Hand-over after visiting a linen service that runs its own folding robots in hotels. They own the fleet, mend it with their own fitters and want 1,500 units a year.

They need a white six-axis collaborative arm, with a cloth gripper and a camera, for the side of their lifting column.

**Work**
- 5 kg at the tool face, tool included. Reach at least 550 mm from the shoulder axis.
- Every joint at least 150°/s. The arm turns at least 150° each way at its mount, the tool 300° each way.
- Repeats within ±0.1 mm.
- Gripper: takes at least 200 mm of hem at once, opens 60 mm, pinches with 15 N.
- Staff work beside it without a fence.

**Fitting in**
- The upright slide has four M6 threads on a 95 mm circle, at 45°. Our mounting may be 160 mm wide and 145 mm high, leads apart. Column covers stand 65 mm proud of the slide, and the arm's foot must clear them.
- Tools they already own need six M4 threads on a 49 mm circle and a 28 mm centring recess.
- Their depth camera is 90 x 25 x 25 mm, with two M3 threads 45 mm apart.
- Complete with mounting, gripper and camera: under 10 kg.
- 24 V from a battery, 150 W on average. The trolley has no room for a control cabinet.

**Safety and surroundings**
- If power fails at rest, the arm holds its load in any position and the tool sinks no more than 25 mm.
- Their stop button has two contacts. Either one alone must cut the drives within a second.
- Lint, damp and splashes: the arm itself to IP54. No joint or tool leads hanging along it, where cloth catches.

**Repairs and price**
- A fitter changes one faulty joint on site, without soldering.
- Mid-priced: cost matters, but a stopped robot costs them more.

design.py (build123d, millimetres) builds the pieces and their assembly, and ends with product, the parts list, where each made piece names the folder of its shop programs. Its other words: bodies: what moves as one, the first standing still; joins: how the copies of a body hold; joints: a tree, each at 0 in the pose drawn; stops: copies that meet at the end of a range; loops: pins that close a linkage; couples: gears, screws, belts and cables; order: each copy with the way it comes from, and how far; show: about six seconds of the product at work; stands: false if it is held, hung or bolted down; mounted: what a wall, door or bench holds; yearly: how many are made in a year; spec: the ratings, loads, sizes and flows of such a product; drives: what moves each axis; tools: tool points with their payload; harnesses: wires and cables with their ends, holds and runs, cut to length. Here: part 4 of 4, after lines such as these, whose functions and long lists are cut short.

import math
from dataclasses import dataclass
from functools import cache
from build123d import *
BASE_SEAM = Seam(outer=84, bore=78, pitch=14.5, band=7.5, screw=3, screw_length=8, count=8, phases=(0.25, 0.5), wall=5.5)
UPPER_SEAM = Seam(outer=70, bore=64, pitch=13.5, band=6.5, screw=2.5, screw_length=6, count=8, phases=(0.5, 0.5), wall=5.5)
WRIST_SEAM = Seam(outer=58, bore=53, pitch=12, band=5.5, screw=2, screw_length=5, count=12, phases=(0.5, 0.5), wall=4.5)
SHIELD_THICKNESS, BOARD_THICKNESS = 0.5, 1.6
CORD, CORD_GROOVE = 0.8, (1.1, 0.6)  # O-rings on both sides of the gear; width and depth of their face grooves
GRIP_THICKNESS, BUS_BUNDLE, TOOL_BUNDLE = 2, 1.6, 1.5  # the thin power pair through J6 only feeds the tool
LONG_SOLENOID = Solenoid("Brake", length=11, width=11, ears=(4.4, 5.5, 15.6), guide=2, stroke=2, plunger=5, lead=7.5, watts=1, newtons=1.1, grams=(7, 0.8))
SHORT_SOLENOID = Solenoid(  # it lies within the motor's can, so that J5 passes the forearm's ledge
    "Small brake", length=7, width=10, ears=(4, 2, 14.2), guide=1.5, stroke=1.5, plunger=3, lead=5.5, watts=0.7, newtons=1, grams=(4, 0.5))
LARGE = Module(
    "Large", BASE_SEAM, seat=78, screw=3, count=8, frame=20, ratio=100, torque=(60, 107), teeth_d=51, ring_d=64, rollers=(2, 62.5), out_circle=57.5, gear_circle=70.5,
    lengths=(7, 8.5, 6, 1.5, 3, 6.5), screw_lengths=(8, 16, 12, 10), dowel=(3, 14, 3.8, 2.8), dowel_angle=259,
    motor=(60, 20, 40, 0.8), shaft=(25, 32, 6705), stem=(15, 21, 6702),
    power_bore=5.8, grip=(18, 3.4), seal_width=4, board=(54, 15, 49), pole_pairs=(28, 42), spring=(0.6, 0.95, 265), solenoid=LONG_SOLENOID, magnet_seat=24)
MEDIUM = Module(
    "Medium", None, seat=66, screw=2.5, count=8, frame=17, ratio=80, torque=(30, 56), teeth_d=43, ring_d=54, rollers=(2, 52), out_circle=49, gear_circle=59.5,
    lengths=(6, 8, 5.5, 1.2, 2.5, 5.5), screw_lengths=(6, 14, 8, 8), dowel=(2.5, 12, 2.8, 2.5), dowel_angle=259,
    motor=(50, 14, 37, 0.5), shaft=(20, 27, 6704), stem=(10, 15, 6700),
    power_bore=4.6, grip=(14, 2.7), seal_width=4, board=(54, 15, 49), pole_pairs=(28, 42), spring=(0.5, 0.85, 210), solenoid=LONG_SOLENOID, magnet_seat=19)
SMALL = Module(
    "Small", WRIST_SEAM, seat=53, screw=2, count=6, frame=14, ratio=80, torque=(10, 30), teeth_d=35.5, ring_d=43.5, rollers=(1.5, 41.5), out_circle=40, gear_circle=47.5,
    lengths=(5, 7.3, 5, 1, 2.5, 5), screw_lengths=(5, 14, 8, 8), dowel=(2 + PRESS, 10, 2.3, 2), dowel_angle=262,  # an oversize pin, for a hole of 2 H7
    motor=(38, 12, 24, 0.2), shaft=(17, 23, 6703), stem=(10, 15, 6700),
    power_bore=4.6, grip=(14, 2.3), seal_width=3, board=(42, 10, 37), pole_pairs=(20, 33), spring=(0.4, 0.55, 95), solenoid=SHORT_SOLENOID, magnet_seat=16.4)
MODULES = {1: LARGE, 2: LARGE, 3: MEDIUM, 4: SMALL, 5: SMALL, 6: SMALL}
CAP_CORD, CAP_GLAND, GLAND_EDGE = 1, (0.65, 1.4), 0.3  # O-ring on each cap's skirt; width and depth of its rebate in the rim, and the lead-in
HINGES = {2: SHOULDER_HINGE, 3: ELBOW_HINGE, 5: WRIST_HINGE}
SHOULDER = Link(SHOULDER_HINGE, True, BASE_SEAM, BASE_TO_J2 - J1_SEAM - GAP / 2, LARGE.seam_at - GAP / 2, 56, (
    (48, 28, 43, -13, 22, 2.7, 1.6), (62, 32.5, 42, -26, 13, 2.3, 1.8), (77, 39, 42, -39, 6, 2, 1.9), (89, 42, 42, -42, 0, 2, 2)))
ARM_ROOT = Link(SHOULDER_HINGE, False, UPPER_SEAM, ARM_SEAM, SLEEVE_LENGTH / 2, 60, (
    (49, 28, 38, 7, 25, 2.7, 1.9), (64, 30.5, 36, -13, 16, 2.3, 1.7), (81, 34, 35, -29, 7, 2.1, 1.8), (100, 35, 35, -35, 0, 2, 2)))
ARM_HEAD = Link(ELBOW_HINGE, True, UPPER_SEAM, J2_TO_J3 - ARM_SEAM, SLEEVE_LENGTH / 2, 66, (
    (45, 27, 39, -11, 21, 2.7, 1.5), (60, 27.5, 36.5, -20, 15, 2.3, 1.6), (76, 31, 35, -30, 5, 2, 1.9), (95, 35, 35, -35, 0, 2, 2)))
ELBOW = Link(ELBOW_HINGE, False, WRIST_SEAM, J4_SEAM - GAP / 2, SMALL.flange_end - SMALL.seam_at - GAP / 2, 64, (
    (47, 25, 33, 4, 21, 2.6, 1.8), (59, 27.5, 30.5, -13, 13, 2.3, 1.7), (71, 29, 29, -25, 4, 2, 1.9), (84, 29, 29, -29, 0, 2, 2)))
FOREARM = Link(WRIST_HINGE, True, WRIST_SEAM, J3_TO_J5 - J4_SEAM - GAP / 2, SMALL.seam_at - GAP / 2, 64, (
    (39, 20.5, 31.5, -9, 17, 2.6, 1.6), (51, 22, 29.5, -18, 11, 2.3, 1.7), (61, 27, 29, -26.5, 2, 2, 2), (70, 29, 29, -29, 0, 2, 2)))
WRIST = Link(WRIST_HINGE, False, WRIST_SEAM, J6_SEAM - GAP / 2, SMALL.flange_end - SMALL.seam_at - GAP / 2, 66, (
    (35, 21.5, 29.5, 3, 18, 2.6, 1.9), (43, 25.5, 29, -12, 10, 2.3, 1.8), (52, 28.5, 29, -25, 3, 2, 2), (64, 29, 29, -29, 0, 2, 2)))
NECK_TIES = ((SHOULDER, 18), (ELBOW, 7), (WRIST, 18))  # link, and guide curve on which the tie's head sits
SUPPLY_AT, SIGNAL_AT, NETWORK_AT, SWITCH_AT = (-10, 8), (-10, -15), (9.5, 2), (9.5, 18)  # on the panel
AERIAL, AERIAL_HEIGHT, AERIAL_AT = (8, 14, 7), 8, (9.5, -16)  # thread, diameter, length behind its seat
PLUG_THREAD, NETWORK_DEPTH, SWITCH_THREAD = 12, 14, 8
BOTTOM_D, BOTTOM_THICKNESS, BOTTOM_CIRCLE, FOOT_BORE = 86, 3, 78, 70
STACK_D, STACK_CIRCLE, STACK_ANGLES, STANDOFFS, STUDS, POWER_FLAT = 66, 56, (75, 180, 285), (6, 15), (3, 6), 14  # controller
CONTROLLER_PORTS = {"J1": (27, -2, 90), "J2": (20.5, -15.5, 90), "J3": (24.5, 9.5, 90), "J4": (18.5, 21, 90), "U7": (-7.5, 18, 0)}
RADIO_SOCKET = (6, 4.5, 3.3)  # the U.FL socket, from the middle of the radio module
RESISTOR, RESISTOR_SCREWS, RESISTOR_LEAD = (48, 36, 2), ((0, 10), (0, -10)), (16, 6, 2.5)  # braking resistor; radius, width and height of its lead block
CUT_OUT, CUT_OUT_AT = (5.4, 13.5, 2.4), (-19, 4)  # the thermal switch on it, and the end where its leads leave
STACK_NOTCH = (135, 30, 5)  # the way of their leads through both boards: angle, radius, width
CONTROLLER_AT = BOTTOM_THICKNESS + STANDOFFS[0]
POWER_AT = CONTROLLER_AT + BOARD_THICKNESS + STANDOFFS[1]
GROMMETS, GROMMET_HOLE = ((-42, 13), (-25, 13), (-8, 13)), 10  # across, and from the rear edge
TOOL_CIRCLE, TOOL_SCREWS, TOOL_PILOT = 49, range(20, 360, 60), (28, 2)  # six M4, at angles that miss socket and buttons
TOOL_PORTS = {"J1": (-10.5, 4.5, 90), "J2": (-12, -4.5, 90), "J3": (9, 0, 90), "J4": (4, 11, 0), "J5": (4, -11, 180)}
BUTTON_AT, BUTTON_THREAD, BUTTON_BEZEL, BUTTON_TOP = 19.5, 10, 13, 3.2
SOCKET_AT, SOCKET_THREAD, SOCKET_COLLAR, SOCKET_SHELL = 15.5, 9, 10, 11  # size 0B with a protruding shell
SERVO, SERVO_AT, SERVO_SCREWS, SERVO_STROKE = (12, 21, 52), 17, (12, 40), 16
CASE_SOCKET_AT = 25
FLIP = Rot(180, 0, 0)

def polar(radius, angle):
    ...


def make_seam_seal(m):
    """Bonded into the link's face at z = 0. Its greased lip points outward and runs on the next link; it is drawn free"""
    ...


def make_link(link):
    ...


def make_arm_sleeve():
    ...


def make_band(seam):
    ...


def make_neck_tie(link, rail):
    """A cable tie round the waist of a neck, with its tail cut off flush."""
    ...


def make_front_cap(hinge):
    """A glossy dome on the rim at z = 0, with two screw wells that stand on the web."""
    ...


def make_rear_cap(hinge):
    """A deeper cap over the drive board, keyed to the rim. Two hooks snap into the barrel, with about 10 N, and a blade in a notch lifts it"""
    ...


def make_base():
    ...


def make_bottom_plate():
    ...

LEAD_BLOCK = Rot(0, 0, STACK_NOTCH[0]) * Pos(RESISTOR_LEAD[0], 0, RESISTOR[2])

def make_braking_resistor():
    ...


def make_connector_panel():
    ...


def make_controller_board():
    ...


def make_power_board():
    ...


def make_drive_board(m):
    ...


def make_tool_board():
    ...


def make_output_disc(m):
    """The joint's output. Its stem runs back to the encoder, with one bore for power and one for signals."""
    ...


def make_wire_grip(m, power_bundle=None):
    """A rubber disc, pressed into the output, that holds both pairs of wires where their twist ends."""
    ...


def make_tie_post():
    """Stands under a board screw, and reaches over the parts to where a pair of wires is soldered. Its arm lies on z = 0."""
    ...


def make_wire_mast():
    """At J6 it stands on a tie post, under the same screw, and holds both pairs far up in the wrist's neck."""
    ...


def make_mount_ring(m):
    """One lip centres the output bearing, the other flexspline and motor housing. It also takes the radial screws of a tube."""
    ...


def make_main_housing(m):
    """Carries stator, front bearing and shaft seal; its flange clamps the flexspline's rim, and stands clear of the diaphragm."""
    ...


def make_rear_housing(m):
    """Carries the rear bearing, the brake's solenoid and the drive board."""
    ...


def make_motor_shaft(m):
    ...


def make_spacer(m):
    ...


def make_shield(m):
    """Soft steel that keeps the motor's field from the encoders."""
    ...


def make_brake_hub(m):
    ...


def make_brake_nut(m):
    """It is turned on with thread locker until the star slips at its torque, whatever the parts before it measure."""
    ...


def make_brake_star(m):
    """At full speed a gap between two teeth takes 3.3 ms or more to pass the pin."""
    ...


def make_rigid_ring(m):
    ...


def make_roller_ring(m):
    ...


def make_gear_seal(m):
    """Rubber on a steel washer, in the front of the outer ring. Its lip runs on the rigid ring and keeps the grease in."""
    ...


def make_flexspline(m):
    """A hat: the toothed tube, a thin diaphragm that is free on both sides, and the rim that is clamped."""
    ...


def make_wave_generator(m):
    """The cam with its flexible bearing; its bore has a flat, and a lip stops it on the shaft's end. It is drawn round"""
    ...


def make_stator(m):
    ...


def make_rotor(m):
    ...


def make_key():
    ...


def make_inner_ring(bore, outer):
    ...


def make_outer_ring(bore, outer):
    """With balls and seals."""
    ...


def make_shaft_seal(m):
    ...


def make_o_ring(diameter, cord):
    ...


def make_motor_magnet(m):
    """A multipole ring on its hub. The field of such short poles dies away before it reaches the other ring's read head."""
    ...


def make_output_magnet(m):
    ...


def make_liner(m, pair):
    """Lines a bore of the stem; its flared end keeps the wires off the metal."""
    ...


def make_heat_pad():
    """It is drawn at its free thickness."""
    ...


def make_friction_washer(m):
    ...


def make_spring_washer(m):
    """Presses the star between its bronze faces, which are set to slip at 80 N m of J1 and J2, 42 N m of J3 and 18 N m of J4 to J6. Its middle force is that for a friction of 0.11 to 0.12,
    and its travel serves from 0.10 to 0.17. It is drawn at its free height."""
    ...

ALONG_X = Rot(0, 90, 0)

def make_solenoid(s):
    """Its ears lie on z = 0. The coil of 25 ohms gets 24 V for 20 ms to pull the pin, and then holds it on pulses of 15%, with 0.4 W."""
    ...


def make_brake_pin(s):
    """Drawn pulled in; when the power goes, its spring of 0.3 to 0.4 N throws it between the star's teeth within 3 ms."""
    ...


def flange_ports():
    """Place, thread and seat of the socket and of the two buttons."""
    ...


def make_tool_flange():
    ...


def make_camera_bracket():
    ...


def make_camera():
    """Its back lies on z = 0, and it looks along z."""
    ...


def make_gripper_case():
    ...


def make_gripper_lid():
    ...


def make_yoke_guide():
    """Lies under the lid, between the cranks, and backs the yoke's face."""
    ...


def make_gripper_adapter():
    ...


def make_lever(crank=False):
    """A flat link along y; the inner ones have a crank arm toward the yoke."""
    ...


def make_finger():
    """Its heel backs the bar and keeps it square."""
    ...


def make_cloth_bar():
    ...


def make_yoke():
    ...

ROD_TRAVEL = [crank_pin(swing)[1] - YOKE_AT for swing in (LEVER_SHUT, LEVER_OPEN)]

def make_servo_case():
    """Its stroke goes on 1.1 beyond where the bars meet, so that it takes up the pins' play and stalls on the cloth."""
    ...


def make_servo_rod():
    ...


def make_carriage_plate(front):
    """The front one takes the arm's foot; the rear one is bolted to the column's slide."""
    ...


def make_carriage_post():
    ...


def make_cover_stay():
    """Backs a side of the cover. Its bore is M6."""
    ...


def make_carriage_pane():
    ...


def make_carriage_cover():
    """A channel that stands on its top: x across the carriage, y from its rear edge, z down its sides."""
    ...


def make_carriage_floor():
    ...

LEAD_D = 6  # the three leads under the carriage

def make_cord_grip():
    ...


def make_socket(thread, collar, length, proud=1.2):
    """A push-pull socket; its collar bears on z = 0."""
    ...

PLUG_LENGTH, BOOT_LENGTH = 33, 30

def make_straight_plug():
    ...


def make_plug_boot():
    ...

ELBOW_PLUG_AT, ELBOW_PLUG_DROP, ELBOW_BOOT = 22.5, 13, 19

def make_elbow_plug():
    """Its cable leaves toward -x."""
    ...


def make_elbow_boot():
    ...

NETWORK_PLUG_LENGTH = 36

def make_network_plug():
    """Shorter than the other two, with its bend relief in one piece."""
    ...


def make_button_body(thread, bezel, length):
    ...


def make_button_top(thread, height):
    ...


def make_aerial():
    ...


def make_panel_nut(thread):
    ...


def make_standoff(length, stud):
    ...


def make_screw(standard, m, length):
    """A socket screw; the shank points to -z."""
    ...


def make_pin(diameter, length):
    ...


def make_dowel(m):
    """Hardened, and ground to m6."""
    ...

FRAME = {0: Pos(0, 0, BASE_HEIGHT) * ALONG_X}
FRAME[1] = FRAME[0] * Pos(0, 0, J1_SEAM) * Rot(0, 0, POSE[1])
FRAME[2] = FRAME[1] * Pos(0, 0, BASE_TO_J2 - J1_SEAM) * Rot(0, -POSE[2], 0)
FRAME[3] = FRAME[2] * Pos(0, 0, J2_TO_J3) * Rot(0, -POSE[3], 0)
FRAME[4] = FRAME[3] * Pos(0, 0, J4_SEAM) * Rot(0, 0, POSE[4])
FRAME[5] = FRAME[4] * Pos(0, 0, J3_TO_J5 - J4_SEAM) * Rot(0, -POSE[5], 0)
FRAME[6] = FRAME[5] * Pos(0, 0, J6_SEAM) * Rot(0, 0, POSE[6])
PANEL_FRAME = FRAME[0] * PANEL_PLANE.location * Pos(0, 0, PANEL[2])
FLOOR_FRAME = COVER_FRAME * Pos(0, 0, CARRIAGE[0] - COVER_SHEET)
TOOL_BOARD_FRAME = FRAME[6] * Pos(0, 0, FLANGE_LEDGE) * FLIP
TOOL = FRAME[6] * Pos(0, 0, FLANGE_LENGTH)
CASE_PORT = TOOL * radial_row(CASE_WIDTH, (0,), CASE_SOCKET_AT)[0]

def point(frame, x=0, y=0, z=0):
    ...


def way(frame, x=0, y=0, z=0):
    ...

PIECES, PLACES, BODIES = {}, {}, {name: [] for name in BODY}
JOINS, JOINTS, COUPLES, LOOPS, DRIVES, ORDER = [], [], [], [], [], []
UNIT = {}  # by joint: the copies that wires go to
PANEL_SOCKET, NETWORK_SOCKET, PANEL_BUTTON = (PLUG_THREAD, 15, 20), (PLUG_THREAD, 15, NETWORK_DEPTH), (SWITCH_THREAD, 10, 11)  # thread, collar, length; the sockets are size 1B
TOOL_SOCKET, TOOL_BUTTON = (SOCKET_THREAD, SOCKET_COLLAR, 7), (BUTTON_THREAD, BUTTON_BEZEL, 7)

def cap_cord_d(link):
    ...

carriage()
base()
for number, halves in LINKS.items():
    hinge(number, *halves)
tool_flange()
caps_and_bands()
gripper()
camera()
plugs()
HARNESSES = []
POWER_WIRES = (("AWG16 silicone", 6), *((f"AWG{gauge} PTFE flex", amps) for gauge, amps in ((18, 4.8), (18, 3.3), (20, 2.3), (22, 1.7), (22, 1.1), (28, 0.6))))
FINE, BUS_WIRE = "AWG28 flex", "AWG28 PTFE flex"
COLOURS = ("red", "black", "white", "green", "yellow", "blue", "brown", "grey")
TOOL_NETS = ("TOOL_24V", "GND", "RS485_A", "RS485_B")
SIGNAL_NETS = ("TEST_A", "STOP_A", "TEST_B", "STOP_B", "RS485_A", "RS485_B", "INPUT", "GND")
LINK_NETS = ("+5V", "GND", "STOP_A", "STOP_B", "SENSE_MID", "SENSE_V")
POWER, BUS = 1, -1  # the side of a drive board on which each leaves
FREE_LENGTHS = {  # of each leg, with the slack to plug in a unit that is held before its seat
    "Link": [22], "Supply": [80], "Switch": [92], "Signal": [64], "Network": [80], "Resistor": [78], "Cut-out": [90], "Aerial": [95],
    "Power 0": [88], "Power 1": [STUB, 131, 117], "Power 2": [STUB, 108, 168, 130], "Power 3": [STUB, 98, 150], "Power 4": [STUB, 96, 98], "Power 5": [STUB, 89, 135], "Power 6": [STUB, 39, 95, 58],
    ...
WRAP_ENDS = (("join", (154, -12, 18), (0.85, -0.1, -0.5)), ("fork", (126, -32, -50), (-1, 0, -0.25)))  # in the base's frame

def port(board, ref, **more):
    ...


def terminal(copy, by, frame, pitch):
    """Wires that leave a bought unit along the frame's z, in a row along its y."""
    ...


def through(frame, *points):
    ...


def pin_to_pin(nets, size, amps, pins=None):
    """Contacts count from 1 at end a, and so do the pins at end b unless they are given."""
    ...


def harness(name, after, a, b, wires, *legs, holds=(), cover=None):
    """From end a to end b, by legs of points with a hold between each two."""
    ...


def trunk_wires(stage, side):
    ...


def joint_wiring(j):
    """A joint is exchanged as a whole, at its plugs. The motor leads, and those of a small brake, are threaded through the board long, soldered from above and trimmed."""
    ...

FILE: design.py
def base_wiring():
    frame, power, controller, first_joint = FRAME[0], "Power board-1", "Controller board-1", UNIT[1]["board"]
    behind = lambda copy, spot, length, pitch: terminal(copy, "solder", PANEL_FRAME * Pos(*spot, -length) * FLIP, pitch)
    harness("Link", power, port(power, "J4"), port(controller, "J1"), pin_to_pin(LINK_NETS, "AWG26 flex", 0.5), through(frame, (24, -4, 27)))
    angle, radius, _ = STACK_NOTCH
    leads = terminal("Braking resistor-1", "lead", frame * Pos(0, 0, BOTTOM_THICKNESS + RESISTOR_LEAD[2] / 2) * LEAD_BLOCK * ALONG_X, 2)
    harness("Resistor", power, leads, port(power, "J5"), pin_to_pin(("+24V", "DUMP"), "AWG20 PTFE flex", 2),
            through(frame, *((*polar(radius, angle), z) for z in (CONTROLLER_AT + 2, POWER_AT, POWER_AT + 20)), (-16, 22, POWER_AT + 25)))
    switch = terminal("Braking resistor-1", "lead", frame * Pos(*CUT_OUT_AT, BOTTOM_THICKNESS + RESISTOR[2] + CUT_OUT[2] / 2) * Rot(0, 0, 90) * ALONG_X, 2)
    harness("Cut-out", power, switch, port(power, "J6"), pin_to_pin(("SWITCH_OUT", "COIL"), "AWG28 PTFE flex", 0.02),
            through(frame, (-22, 14, CONTROLLER_AT - 3), *((*polar(radius + 2.5, angle), z) for z in (CONTROLLER_AT + 2, POWER_AT, POWER_AT + 8)), (-12, 30, POWER_AT + 12), (4, 24, POWER_AT + 14)))
    radio = frame * Pos(*CONTROLLER_PORTS["U7"][:2], CONTROLLER_AT + BOARD_THICKNESS) * Pos(*RADIO_SOCKET)
    harness("Aerial", controller, {"on": controller, "by": "U.FL", "at": point(radio), "out": way(frame, z=1), "exit": way(frame, 1)},
            behind("Aerial-1", AERIAL_AT, AERIAL[2], 1), cable("coax", 1.13, (), 0.01), through(frame, (8, 21, 17), (4, 10, 20), (-6, 0, 20), (4, -4, 21), (16, 12, 22), (30, 16, 25)))
    harness("Power 0", first_joint, port(power, "J2", keyed="female socket; the supply's is male"), port(first_joint, "J1"),
            [[net, f"a.{pin}", f"b.{pin}", f"{POWER_WIRES[0][0]} {colour}", POWER_WIRES[0][1]] for net, pin, colour in (("+24V", 2, "red"), ("GND", 1, "black"))],
            through(frame, (-3, -18, 55), (-19, -18, 58), (-18, -27, 66), (0, -30, 68), (13, -23, 74)))
    harness("Bus 0", first_joint, port(controller, "J4"), port(first_joint, "J2"), trunk_wires(0, BUS), through(frame, (19, 24, 32), (0, 32, 44), (-14, 28, 54), (4, 27, 62)), cover="twisted")
    harness("Supply", "Panel nut M12-1", behind("Supply socket-1", SUPPLY_AT, PANEL_SOCKET[2], 4), port(power, "J1", keyed="male socket; the joints' is female"),
            pin_to_pin(("SUPPLY", "GND"), "AWG16 silicone", 6.3, (2, 1)), through(frame, (20, -8, 49), (-4, -7, 48), (-15, -2, 50), (-7, 4, 55)))
    harness("Switch", "Panel nut M8-2", behind("Power switch-1", SWITCH_AT, PANEL_BUTTON[2], 3), port(power, "J3", keyed="label"),
            pin_to_pin(("SWITCH_IN", "SWITCH_OUT"), "AWG26 flex", 0.15), through(frame, (28, 12, 60), (20, 20, 52), (-4, 24, 44), (-8, 16, 48), (4, 14, 50)))
    harness("Signal", "Panel nut M12-2", behind("Signal socket-1", SIGNAL_AT, PANEL_SOCKET[2], 1.3), port(controller, "J2"), pin_to_pin(SIGNAL_NETS, FINE, 0.05),
            through(frame, (22, -10, 30), (22, -13, 41), (21, -23, 40), (21, -20, 28)))
    harness("Network", "Panel nut M12-3", behind("Network socket-1", NETWORK_AT, NETWORK_DEPTH, 1.3), port(controller, "J3"),
            pin_to_pin(("LAN_TXP", "LAN_TXN", "LAN_RXP", "LAN_RXN"), FINE, 0.05, (1, 2, 4, 5)), through(frame, (30, 7, 48), (28, 2, 60), (19, 2, 58), (20, 7, 36)), cover="twisted")


def cable(kind, diameter, nets, amps):
    return [{"kind": kind, "d": diameter, "from": "a", "to": "b", **({"cores": [[net, str(k + 1), str(k + 1), COLOURS[k], amps] for k, net in enumerate(nets)]} if nets else {"amps": amps})}]


def drawn_plug(socket, plug, by, frame, length):
    return {"on": socket, "drawn": plug, "by": by, "at": point(frame, z=length), "out": way(frame, z=1)}


def outside_leads():
    """Three leads hang from the base and go on through the carriage into the column; two of them share a spiral wrap."""
    ends, holds, length = {}, {}, PLUG_LENGTH + BOOT_LENGTH
    leads = (("Supply", "push-pull 2", SUPPLY_AT, length), ("Signal", "push-pull 8", SIGNAL_AT, length), ("Network", "push-pull 4", NETWORK_AT, NETWORK_PLUG_LENGTH))
    for k, ((name, by, spot, reach), grommet) in enumerate(zip(leads, GROMMETS)):
        grip = FLOOR_FRAME * Pos(*grommet)
        ends[name] = drawn_plug(f"{name} socket-1", f"{name} plug-1", by, PANEL_FRAME * Pos(*spot), reach) | {"fitted_in_place": True}
        ends[name + "End"] = {"by": "open", "at": point(grip, z=-25), "out": way(grip, z=1)}
        holds[name + "Grip"] = {"by": f"Cord grip-{k + 1}", "at": point(grip, z=5), "along": way(grip, z=-1)}
    harness("Network lead", "Network plug-1", ends.pop("Network"), ends.pop("NetworkEnd"), cable("Cat6 black", LEAD_D, (), 0.05),
            through(FRAME[0], (118, 10, 28), (140, 10, 2), (166, 6, -24), (150, -2, -52), (114, -8, -55)), [], holds={"grip": holds.pop("NetworkGrip")})
    ends["Supply"] |= {"amps": 15, "mm2": 1.5}
    holds |= {name: {"at": point(FRAME[0], *at), "along": way(FRAME[0], *along)} for name, at, along in WRAP_ENDS}
    runs = [{"via": ["join", FREE_LENGTHS["Wrap"], point(FRAME[0], 166, -22, -16), "fork"], "cover": "grey spiral"}]
    cables = []
    for name, kind, nets, amps in (("Supply", "2x1.5 black cable", ("SUPPLY", "GND"), 6.3), ("Signal", "8x0.14 black cable", SIGNAL_NETS, 0.05)):
        down, up, inside = FREE_LENGTHS[f"{name} lead"]
        runs += [[name, down, "join"], ["fork", up, name + "Grip", inside, name + "End"]]
        cables.append(cable(kind, LEAD_D, nets, amps)[0] | {"from": name, "to": name + "End"})
    HARNESSES.append({"name": "Base leads", "after": "Signal plug-1", "ends": ends, "holds": holds, "runs": runs, "cables": cables})


def tool_wiring():
    socket, *buttons = (FRAME[6] * p for p, _, _ in flange_ports())
    inside = lambda copy, seat, length: terminal(copy, "solder", seat * Pos(0, 0, -length) * FLIP, 1.2)
    harness("Tool", "Tool socket-1", inside("Tool socket-1", socket, TOOL_SOCKET[2]), port("Tool board-1", "J3"), pin_to_pin(TOOL_NETS, FINE, 0.5), through(TOOL_BOARD_FRAME, (12, 0, 12.5)))
    for colour, seat, ref in zip(("Green", "Blue"), buttons, ("J4", "J5")):
        x, y, _ = TOOL_PORTS[ref]
        nets = ("GND", f"{colour.upper()}_KEY", f"{colour.upper()}_LAMP")
        harness(f"{colour} button", f"{colour} button-1", inside(f"{colour} button-1", seat * Pos(3), TOOL_BUTTON[2]), port("Tool board-1", ref, keyed="by length"),
                pin_to_pin(nets, "AWG30 flex", 0.01), through(TOOL_BOARD_FRAME, (x + 2, 1.15 * y, 11) if ref == "J4" else (x + 4, 0.9 * y, 11)))
    ends = [drawn_plug(f"Tool socket-{k}", f"Elbow plug-{3 - k}", "push-pull 4", seat * Pos(-drop), ELBOW_PLUG_AT) | {"exit": way(seat, -1)}
            for k, seat, drop in ((1, socket, ELBOW_PLUG_DROP + ELBOW_BOOT), (2, CASE_PORT, ELBOW_PLUG_DROP))]
    harness("Gripper lead", "Elbow plug-2", *ends, cable("4x0.08 cable", 2.6, TOOL_NETS, 0.5), through(TOOL, (55, 0, 38), (61, 0, 58), (46, 0, 73), (33, 0, 60)))
    servo = terminal("Gripper servo-1", "lead", TOOL * Pos(SERVO[0] / 2, 0, CASE_SOCKET_AT + 16) * ALONG_X * Rot(0, 0, 180), 1.2)
    harness("Servo", "@linkage", inside("Tool socket-2", CASE_PORT, TOOL_SOCKET[2]), servo, pin_to_pin(TOOL_NETS, FINE, 0.5), through(TOOL, (10, 0, CASE_SOCKET_AT + 8)))


base_wiring()
for number in MODULES:
    joint_wiring(number)
tool_wiring()
outside_leads()


def copies(name, piece):
    return [where * piece for where in PLACES[name]]


if __name__ == "__main__":
    assembly = Compound(children=[
        *copies("Carriage rear plate", make_carriage_plate(front=False)),  # Carriage rear plate
        *copies("Carriage post", make_carriage_post()),  # Carriage post
        *copies("Countersunk screw M6x20", make_screw("ISO10642", 6, 20)),  # Countersunk screw M6x20
        *copies("Carriage front plate", make_carriage_plate(front=True)),  # Carriage front plate
        *copies("Cover stay", make_cover_stay()),  # Cover stay
        *copies("Carriage floor", make_carriage_floor()),  # Carriage floor
        *copies("Button screw M3x6", make_screw("ISO7380", 3, 6)),  # Button screw M3x6
        *copies("Cord grip", make_cord_grip()),  # Cord grip
        *copies("Carriage cover", make_carriage_cover()),  # Carriage cover
        *copies("Carriage pane", make_carriage_pane()),  # Carriage pane
        *copies("Base", make_base()),  # Base
        *copies("Bottom plate", make_bottom_plate()),  # Bottom plate
        *copies("Braking resistor", make_braking_resistor()),  # Braking resistor
        *copies("Cap screw M3x5", make_screw("ISO4762", 3, 5)),  # Cap screw M3x5
        *copies("Standoff 6", make_standoff(STANDOFFS[0], STUDS[0])),  # Standoff 6
        *copies("Controller board", make_controller_board()),  # Controller board
        *copies("Standoff 15", make_standoff(STANDOFFS[1], STUDS[1])),  # Standoff 15
        *copies("Power board", make_power_board()),  # Power board
        *copies("Countersunk screw M3x8", make_screw("ISO10642", 3, 8)),  # Countersunk screw M3x8
        *copies("Large main housing", make_main_housing(LARGE)),  # Large main housing
        *copies("Large shaft seal", make_shaft_seal(LARGE)),  # Large shaft seal
        *copies("Large dowel", make_dowel(LARGE)),  # Large dowel
        *copies("Bearing 6705 inner ring", make_inner_ring(*LARGE.shaft[:2])),  # Bearing 6705 inner ring
        *copies("Bearing 6705 outer ring", make_outer_ring(*LARGE.shaft[:2])),  # Bearing 6705 outer ring
        *copies("Large stator", make_stator(LARGE)),  # Large stator
        *copies("Large motor shaft", make_motor_shaft(LARGE)),  # Large motor shaft
        *copies("Rotor key", make_key()),  # Rotor key
        *copies("Large rotor", make_rotor(LARGE)),  # Large rotor
        *copies("Large spacer", make_spacer(LARGE)),  # Large spacer
        *copies("Bearing 6702 inner ring", make_inner_ring(*LARGE.stem[:2])),  # Bearing 6702 inner ring
        *copies("Bearing 6702 outer ring", make_outer_ring(*LARGE.stem[:2])),  # Bearing 6702 outer ring
        *copies("Large shield", make_shield(LARGE)),  # Large shield
        *copies("Large rear housing", make_rear_housing(LARGE)),  # Large rear housing
        *copies("Countersunk screw M2x5", make_screw("ISO10642", 2, 5)),  # Countersunk screw M2x5
        *copies("Large brake star", make_brake_star(LARGE)),  # Large brake star
        *copies("Large brake hub", make_brake_hub(LARGE)),  # Large brake hub
        *copies("Large friction washer", make_friction_washer(LARGE)),  # Large friction washer
        *copies("Large spring washer", make_spring_washer(LARGE)),  # Large spring washer
        *copies("Large brake nut", make_brake_nut(LARGE)),  # Large brake nut
        *copies("Brake pin", make_brake_pin(LONG_SOLENOID)),  # Brake pin
        *copies("Brake solenoid", make_solenoid(LONG_SOLENOID)),  # Brake solenoid
        *copies("Heat pad", make_heat_pad()),  # Heat pad
        *copies("Cap screw M2x5", make_screw("ISO4762", 2, 5)),  # Cap screw M2x5
        *copies("O-ring 63.5", make_o_ring(LARGE.brim_cord_d, CORD)),  # O-ring 63.5
        *copies("Large flexspline", make_flexspline(LARGE)),  # Large flexspline
        *copies("Large wave generator", make_wave_generator(LARGE)),  # Large wave generator
        *copies("Large mount ring", make_mount_ring(LARGE)),  # Large mount ring
        *copies("Large rigid ring", make_rigid_ring(LARGE)),  # Large rigid ring
        *copies("Large crossed roller ring", make_roller_ring(LARGE)),  # Large crossed roller ring
        *copies("Large gear seal", make_gear_seal(LARGE)),  # Large gear seal
        *copies("Seam seal 78", make_seam_seal(LARGE)),  # Seam seal 78
        *copies("Cap screw M3x16", make_screw("ISO4762", 3, 16)),  # Cap screw M3x16
        *copies("O-ring 50", make_o_ring(LARGE.disc_cord_d, CORD)),  # O-ring 50
        *copies("Large output disc", make_output_disc(LARGE)),  # Large output disc
        *copies("Cap screw M3x8", make_screw("ISO4762", 3, 8)),  # Cap screw M3x8
        *copies("Large wire grip", make_wire_grip(LARGE)),  # Large wire grip
        *copies("Large power liner", make_liner(LARGE, "power")),  # Large power liner
        *copies("Large bus liner", make_liner(LARGE, "bus")),  # Large bus liner
        *copies("Large motor encoder ring", make_motor_magnet(LARGE)),  # Large motor encoder ring
        *copies("Large output encoder ring", make_output_magnet(LARGE)),  # Large output encoder ring
        *copies("Large drive board", make_drive_board(LARGE)),  # Large drive board
        *copies("Tie post", make_tie_post()),  # Tie post
        *copies("Cap screw M2x8", make_screw("ISO4762", 2, 8)),  # Cap screw M2x8
        *copies("Connector panel", make_connector_panel()),  # Connector panel
        *copies("Supply socket", make_socket(*PANEL_SOCKET)),  # Supply socket
        *copies("Panel nut M12", make_panel_nut(PLUG_THREAD)),  # Panel nut M12
        *copies("Signal socket", make_socket(*PANEL_SOCKET)),  # Signal socket
        *copies("Aerial", make_aerial()),  # Aerial
        *copies("Power switch top", make_button_top(SWITCH_THREAD, 7)),  # Power switch top
        *copies("Power switch", make_button_body(*PANEL_BUTTON)),  # Power switch
        *copies("Panel nut M8", make_panel_nut(SWITCH_THREAD)),  # Panel nut M8
        *copies("Network socket", make_socket(*NETWORK_SOCKET)),  # Network socket
        *copies("Button screw M2.5x6", make_screw("ISO7380", 2.5, 6)),  # Button screw M2.5x6
        *copies("Cap screw M5x18", make_screw("ISO4762", 5, 18)),  # Cap screw M5x18
        *copies("Shoulder", make_link(SHOULDER)),  # Shoulder

        *copies("Cap screw M3x10", make_screw("ISO4762", 3, 10)),  # Cap screw M3x10
        *copies("Upper arm root", make_link(ARM_ROOT)),  # Upper arm root
        *copies("Cap screw M3x12", make_screw("ISO4762", 3, 12)),  # Cap screw M3x12
        *copies("Arm sleeve", make_arm_sleeve()),  # Arm sleeve
        *copies("Countersunk screw M2.5x6", make_screw("ISO10642", 2.5, 6)),  # Countersunk screw M2.5x6
        *copies("Upper arm head", make_link(ARM_HEAD)),  # Upper arm head
        *copies("Medium main housing", make_main_housing(MEDIUM)),  # Medium main housing
        *copies("Medium shaft seal", make_shaft_seal(MEDIUM)),  # Medium shaft seal
        *copies("Medium dowel", make_dowel(MEDIUM)),  # Medium dowel
        *copies("Bearing 6704 inner ring", make_inner_ring(*MEDIUM.shaft[:2])),  # Bearing 6704 inner ring
        *copies("Bearing 6704 outer ring", make_outer_ring(*MEDIUM.shaft[:2])),  # Bearing 6704 outer ring
        *copies("Medium stator", make_stator(MEDIUM)),  # Medium stator
        *copies("Medium motor shaft", make_motor_shaft(MEDIUM)),  # Medium motor shaft
        *copies("Medium rotor", make_rotor(MEDIUM)),  # Medium rotor
        *copies("Medium spacer", make_spacer(MEDIUM)),  # Medium spacer
        *copies("Bearing 6700 inner ring", make_inner_ring(*SMALL.stem[:2])),  # Bearing 6700 inner ring
        *copies("Bearing 6700 outer ring", make_outer_ring(*SMALL.stem[:2])),  # Bearing 6700 outer ring
        *copies("Medium shield", make_shield(MEDIUM)),  # Medium shield
        *copies("Medium rear housing", make_rear_housing(MEDIUM)),  # Medium rear housing
        *copies("Medium brake star", make_brake_star(MEDIUM)),  # Medium brake star
        *copies("Medium brake hub", make_brake_hub(MEDIUM)),  # Medium brake hub
        *copies("Medium friction washer", make_friction_washer(MEDIUM)),  # Medium friction washer
        *copies("Medium spring washer", make_spring_washer(MEDIUM)),  # Medium spring washer
        *copies("Medium brake nut", make_brake_nut(MEDIUM)),  # Medium brake nut
        *copies("O-ring 53", make_o_ring(MEDIUM.brim_cord_d, CORD)),  # O-ring 53
        *copies("Medium flexspline", make_flexspline(MEDIUM)),  # Medium flexspline
        *copies("Medium wave generator", make_wave_generator(MEDIUM)),  # Medium wave generator
        *copies("Medium mount ring", make_mount_ring(MEDIUM)),  # Medium mount ring
        *copies("Medium rigid ring", make_rigid_ring(MEDIUM)),  # Medium rigid ring
        *copies("Medium crossed roller ring", make_roller_ring(MEDIUM)),  # Medium crossed roller ring
        *copies("Medium gear seal", make_gear_seal(MEDIUM)),  # Medium gear seal
        *copies("Seam seal 66", make_seam_seal(MEDIUM)),  # Seam seal 66
        *copies("Cap screw M2.5x14", make_screw("ISO4762", 2.5, 14)),  # Cap screw M2.5x14
        *copies("O-ring 42", make_o_ring(MEDIUM.disc_cord_d, CORD)),  # O-ring 42
        *copies("Medium output disc", make_output_disc(MEDIUM)),  # Medium output disc
        *copies("Cap screw M2.5x6", make_screw("ISO4762", 2.5, 6)),  # Cap screw M2.5x6
        *copies("Cap screw M2.5x8", make_screw("ISO4762", 2.5, 8)),  # Cap screw M2.5x8
        *copies("Medium wire grip", make_wire_grip(MEDIUM)),  # Medium wire grip
        *copies("Medium power liner", make_liner(MEDIUM, "power")),  # Medium power liner
        *copies("Medium bus liner", make_liner(MEDIUM, "bus")),  # Medium bus liner
        *copies("Medium motor encoder ring", make_motor_magnet(MEDIUM)),  # Medium motor encoder ring
        *copies("Medium output encoder ring", make_output_magnet(MEDIUM)),  # Medium output encoder ring
        *copies("Elbow", make_link(ELBOW)),  # Elbow
        *copies("Small main housing", make_main_housing(SMALL)),  # Small main housing
        *copies("Small shaft seal", make_shaft_seal(SMALL)),  # Small shaft seal
        *copies("Small dowel", make_dowel(SMALL)),  # Small dowel
        *copies("Bearing 6703 inner ring", make_inner_ring(*SMALL.shaft[:2])),  # Bearing 6703 inner ring
        *copies("Bearing 6703 outer ring", make_outer_ring(*SMALL.shaft[:2])),  # Bearing 6703 outer ring
        *copies("Small stator", make_stator(SMALL)),  # Small stator
        *copies("Small motor shaft", make_motor_shaft(SMALL)),  # Small motor shaft
        *copies("Small rotor", make_rotor(SMALL)),  # Small rotor
        *copies("Small spacer", make_spacer(SMALL)),  # Small spacer
        *copies("Small shield", make_shield(SMALL)),  # Small shield
        *copies("Small rear housing", make_rear_housing(SMALL)),  # Small rear housing
        *copies("Small brake star", make_brake_star(SMALL)),  # Small brake star
        *copies("Small brake hub", make_brake_hub(SMALL)),  # Small brake hub
        *copies("Small friction washer", make_friction_washer(SMALL)),  # Small friction washer
        *copies("Small spring washer", make_spring_washer(SMALL)),  # Small spring washer
        *copies("Small brake nut", make_brake_nut(SMALL)),  # Small brake nut
        *copies("Small brake pin", make_brake_pin(SHORT_SOLENOID)),  # Small brake pin
        *copies("Small brake solenoid", make_solenoid(SHORT_SOLENOID)),  # Small brake solenoid
        *copies("O-ring 41.5", make_o_ring(SMALL.brim_cord_d, CORD)),  # O-ring 41.5
        *copies("Small flexspline", make_flexspline(SMALL)),  # Small flexspline
        *copies("Small wave generator", make_wave_generator(SMALL)),  # Small wave generator
        *copies("Small mount ring", make_mount_ring(SMALL)),  # Small mount ring
        *copies("Small rigid ring", make_rigid_ring(SMALL)),  # Small rigid ring
        *copies("Small crossed roller ring", make_roller_ring(SMALL)),  # Small crossed roller ring
        *copies("Small gear seal", make_gear_seal(SMALL)),  # Small gear seal
        *copies("Seam seal 53", make_seam_seal(SMALL)),  # Seam seal 53
        *copies("Cap screw M2x14", make_screw("ISO4762", 2, 14)),  # Cap screw M2x14
        *copies("O-ring 34.5", make_o_ring(SMALL.disc_cord_d, CORD)),  # O-ring 34.5
        *copies("Small output disc", make_output_disc(SMALL)),  # Small output disc
        *copies("Small wire grip", make_wire_grip(SMALL)),  # Small wire grip
        *copies("Small power liner", make_liner(SMALL, "power")),  # Small power liner
        *copies("Small bus liner", make_liner(SMALL, "bus")),  # Small bus liner
        *copies("Small motor encoder ring", make_motor_magnet(SMALL)),  # Small motor encoder ring
        *copies("Small output encoder ring", make_output_magnet(SMALL)),  # Small output encoder ring
        *copies("Small drive board", make_drive_board(SMALL)),  # Small drive board
        *copies("Countersunk screw M2x6", make_screw("ISO10642", 2, 6)),  # Countersunk screw M2x6
        *copies("Forearm", make_link(FOREARM)),  # Forearm
        *copies("Wrist", make_link(WRIST)),  # Wrist
        *copies("Flange wire grip", make_wire_grip(SMALL, TOOL_BUNDLE)),  # Flange wire grip
        *copies("Wire mast", make_wire_mast()),  # Wire mast
        *copies("Cap screw M2x10", make_screw("ISO4762", 2, 10)),  # Cap screw M2x10
        *copies("Tool flange", make_tool_flange()),  # Tool flange
        *copies("Tool board", make_tool_board()),  # Tool board
        *copies("Tool socket", make_socket(*TOOL_SOCKET, SOCKET_SHELL)),  # Tool socket
        *copies("Green button top", make_button_top(BUTTON_THREAD, BUTTON_TOP)),  # Green button top
        *copies("Green button", make_button_body(*TOOL_BUTTON)),  # Green button
        *copies("Blue button top", make_button_top(BUTTON_THREAD, BUTTON_TOP)),  # Blue button top
        *copies("Blue button", make_button_body(*TOOL_BUTTON)),  # Blue button
        *copies("Band 84", make_band(BASE_SEAM)),  # Band 84
        *copies("J2 rear cap", make_rear_cap(HINGES[2])),  # J2 rear cap
        *copies("J2 front cap", make_front_cap(HINGES[2])),  # J2 front cap
        *copies("Band 70", make_band(UPPER_SEAM)),  # Band 70
        *copies("J3 rear cap", make_rear_cap(HINGES[3])),  # J3 rear cap
        *copies("J3 front cap", make_front_cap(HINGES[3])),  # J3 front cap
        *copies("Band 58", make_band(WRIST_SEAM)),  # Band 58
        *copies("J5 rear cap", make_rear_cap(HINGES[5])),  # J5 rear cap
        *copies("J5 front cap", make_front_cap(HINGES[5])),  # J5 front cap
        *copies("O-ring 77.5", make_o_ring(cap_cord_d(SHOULDER), CAP_CORD)),  # O-ring 77.5
        *copies("O-ring 68.5", make_o_ring(cap_cord_d(ARM_ROOT), CAP_CORD)),  # O-ring 68.5
        *copies("O-ring 65.5", make_o_ring(cap_cord_d(ARM_HEAD), CAP_CORD)),  # O-ring 65.5
        *copies("O-ring 58.5", make_o_ring(cap_cord_d(ELBOW), CAP_CORD)),  # O-ring 58.5
        *copies("O-ring 51.5", make_o_ring(cap_cord_d(FOREARM), CAP_CORD)),  # O-ring 51.5
        *copies("O-ring 47.5", make_o_ring(cap_cord_d(WRIST), CAP_CORD)),  # O-ring 47.5
        *copies("Shoulder tie", make_neck_tie(*NECK_TIES[0])),  # Shoulder tie
        *copies("Elbow tie", make_neck_tie(*NECK_TIES[1])),  # Elbow tie
        *copies("Wrist tie", make_neck_tie(*NECK_TIES[2])),  # Wrist tie
        *copies("Gripper adapter", make_gripper_adapter()),  # Gripper adapter
        *copies("Cap screw M4x8", make_screw("ISO4762", 4, 8)),  # Cap screw M4x8
        *copies("Gripper case", make_gripper_case()),  # Gripper case
        *copies("Gripper servo", make_servo_case()),  # Gripper servo
        *copies("Gripper servo rod", make_servo_rod()),  # Gripper servo rod
        *copies("Gripper yoke", make_yoke()),  # Gripper yoke
        *copies("Gripper finger", make_finger()),  # Gripper finger
        *copies("Gripper crank", make_lever(crank=True)),  # Gripper crank
        *copies("Pin 4x22", make_pin(4, 22)),  # Pin 4x22
        *copies("Pin 4x30", make_pin(4, 30)),  # Pin 4x30
        *copies("Pin 3x20", make_pin(3, 20)),  # Pin 3x20
        *copies("Pin 2.5x20", make_pin(2.5, 20)),  # Pin 2.5x20
        *copies("Gripper lever", make_lever()),  # Gripper lever
        *copies("Gripper lid", make_gripper_lid()),  # Gripper lid
        *copies("Yoke guide", make_yoke_guide()),  # Yoke guide
        *copies("Countersunk screw M2x8", make_screw("ISO10642", 2, 8)),  # Countersunk screw M2x8
        *copies("Cloth bar", make_cloth_bar()),  # Cloth bar
        *copies("Cap screw M2.5x16", make_screw("ISO4762", 2.5, 16)),  # Cap screw M2.5x16
        *copies("Countersunk screw M3x10", make_screw("ISO10642", 3, 10)),  # Countersunk screw M3x10
        *copies("Camera bracket", make_camera_bracket()),  # Camera bracket
        *copies("Camera", make_camera()),  # Camera
        *copies("Cap screw M3x20", make_screw("ISO4762", 3, 20)),  # Cap screw M3x20
        *copies("Supply plug boot", make_plug_boot()),  # Supply plug boot
        *copies("Supply plug", make_straight_plug()),  # Supply plug
        *copies("Signal plug boot", make_plug_boot()),  # Signal plug boot
        *copies("Signal plug", make_straight_plug()),  # Signal plug
        *copies("Network plug", make_network_plug()),  # Network plug
        *copies("Elbow plug", make_elbow_plug()),  # Elbow plug
        *copies("Elbow boot", make_elbow_boot()),  # Elbow boot
    ])

product = {
    "name": "Six-axis 5 kg collaborative arm",
    "yearly": 1500,
    "pieces": PIECES,
    "bodies": BODIES,
    "joins": JOINS,
    "joints": JOINTS,
    "stops": [{"joint": "grip", "at": round(ROD_TRAVEL[0], 2), "between": ["Cloth bar-1", "Cloth bar-2"]}],
    "loops": LOOPS,
    "couples": COUPLES,
    "drives": DRIVES,
    "harnesses": HARNESSES,
    "order": ORDER,
    "tools": [{"on": "Tool flange-1", "at": point(TOOL), "payload_kg": 5}],
    "stands": False,
    "mounted": ["Carriage rear plate-1"],
    "show": [
        {"move": {"J2": 14, "J3": 4, "J5": -18, "grip": 14}, "seconds": 0.8},
        {"move": {"J2": 1, "J3": 0, "J5": -1}, "seconds": 0.7},
        {"move": {"grip": -0.6}, "seconds": 0.9},
        {"move": {"J1": 25, "J2": 32, "J3": 12, "J4": -25, "J5": -42, "J6": 45}, "seconds": 1.1},
        {"move": {"J1": -55, "J2": 2, "J3": 42, "J4": 60, "J5": -32, "J6": -90}, "seconds": 1.4},
        {"move": {"grip": 14}, "seconds": 0.9},
        {"move": {"J1": 0, "J2": 0, "J3": 0, "J4": 0, "J5": 0, "J6": 0, "grip": 0}, "seconds": 1.2}],
    "spec": {"grams": 7200 + 1600, "volts": 24, "watts": 150, "mates": [["Tool flange-1", f"PCD {TOOL_CIRCLE}"]]},
}
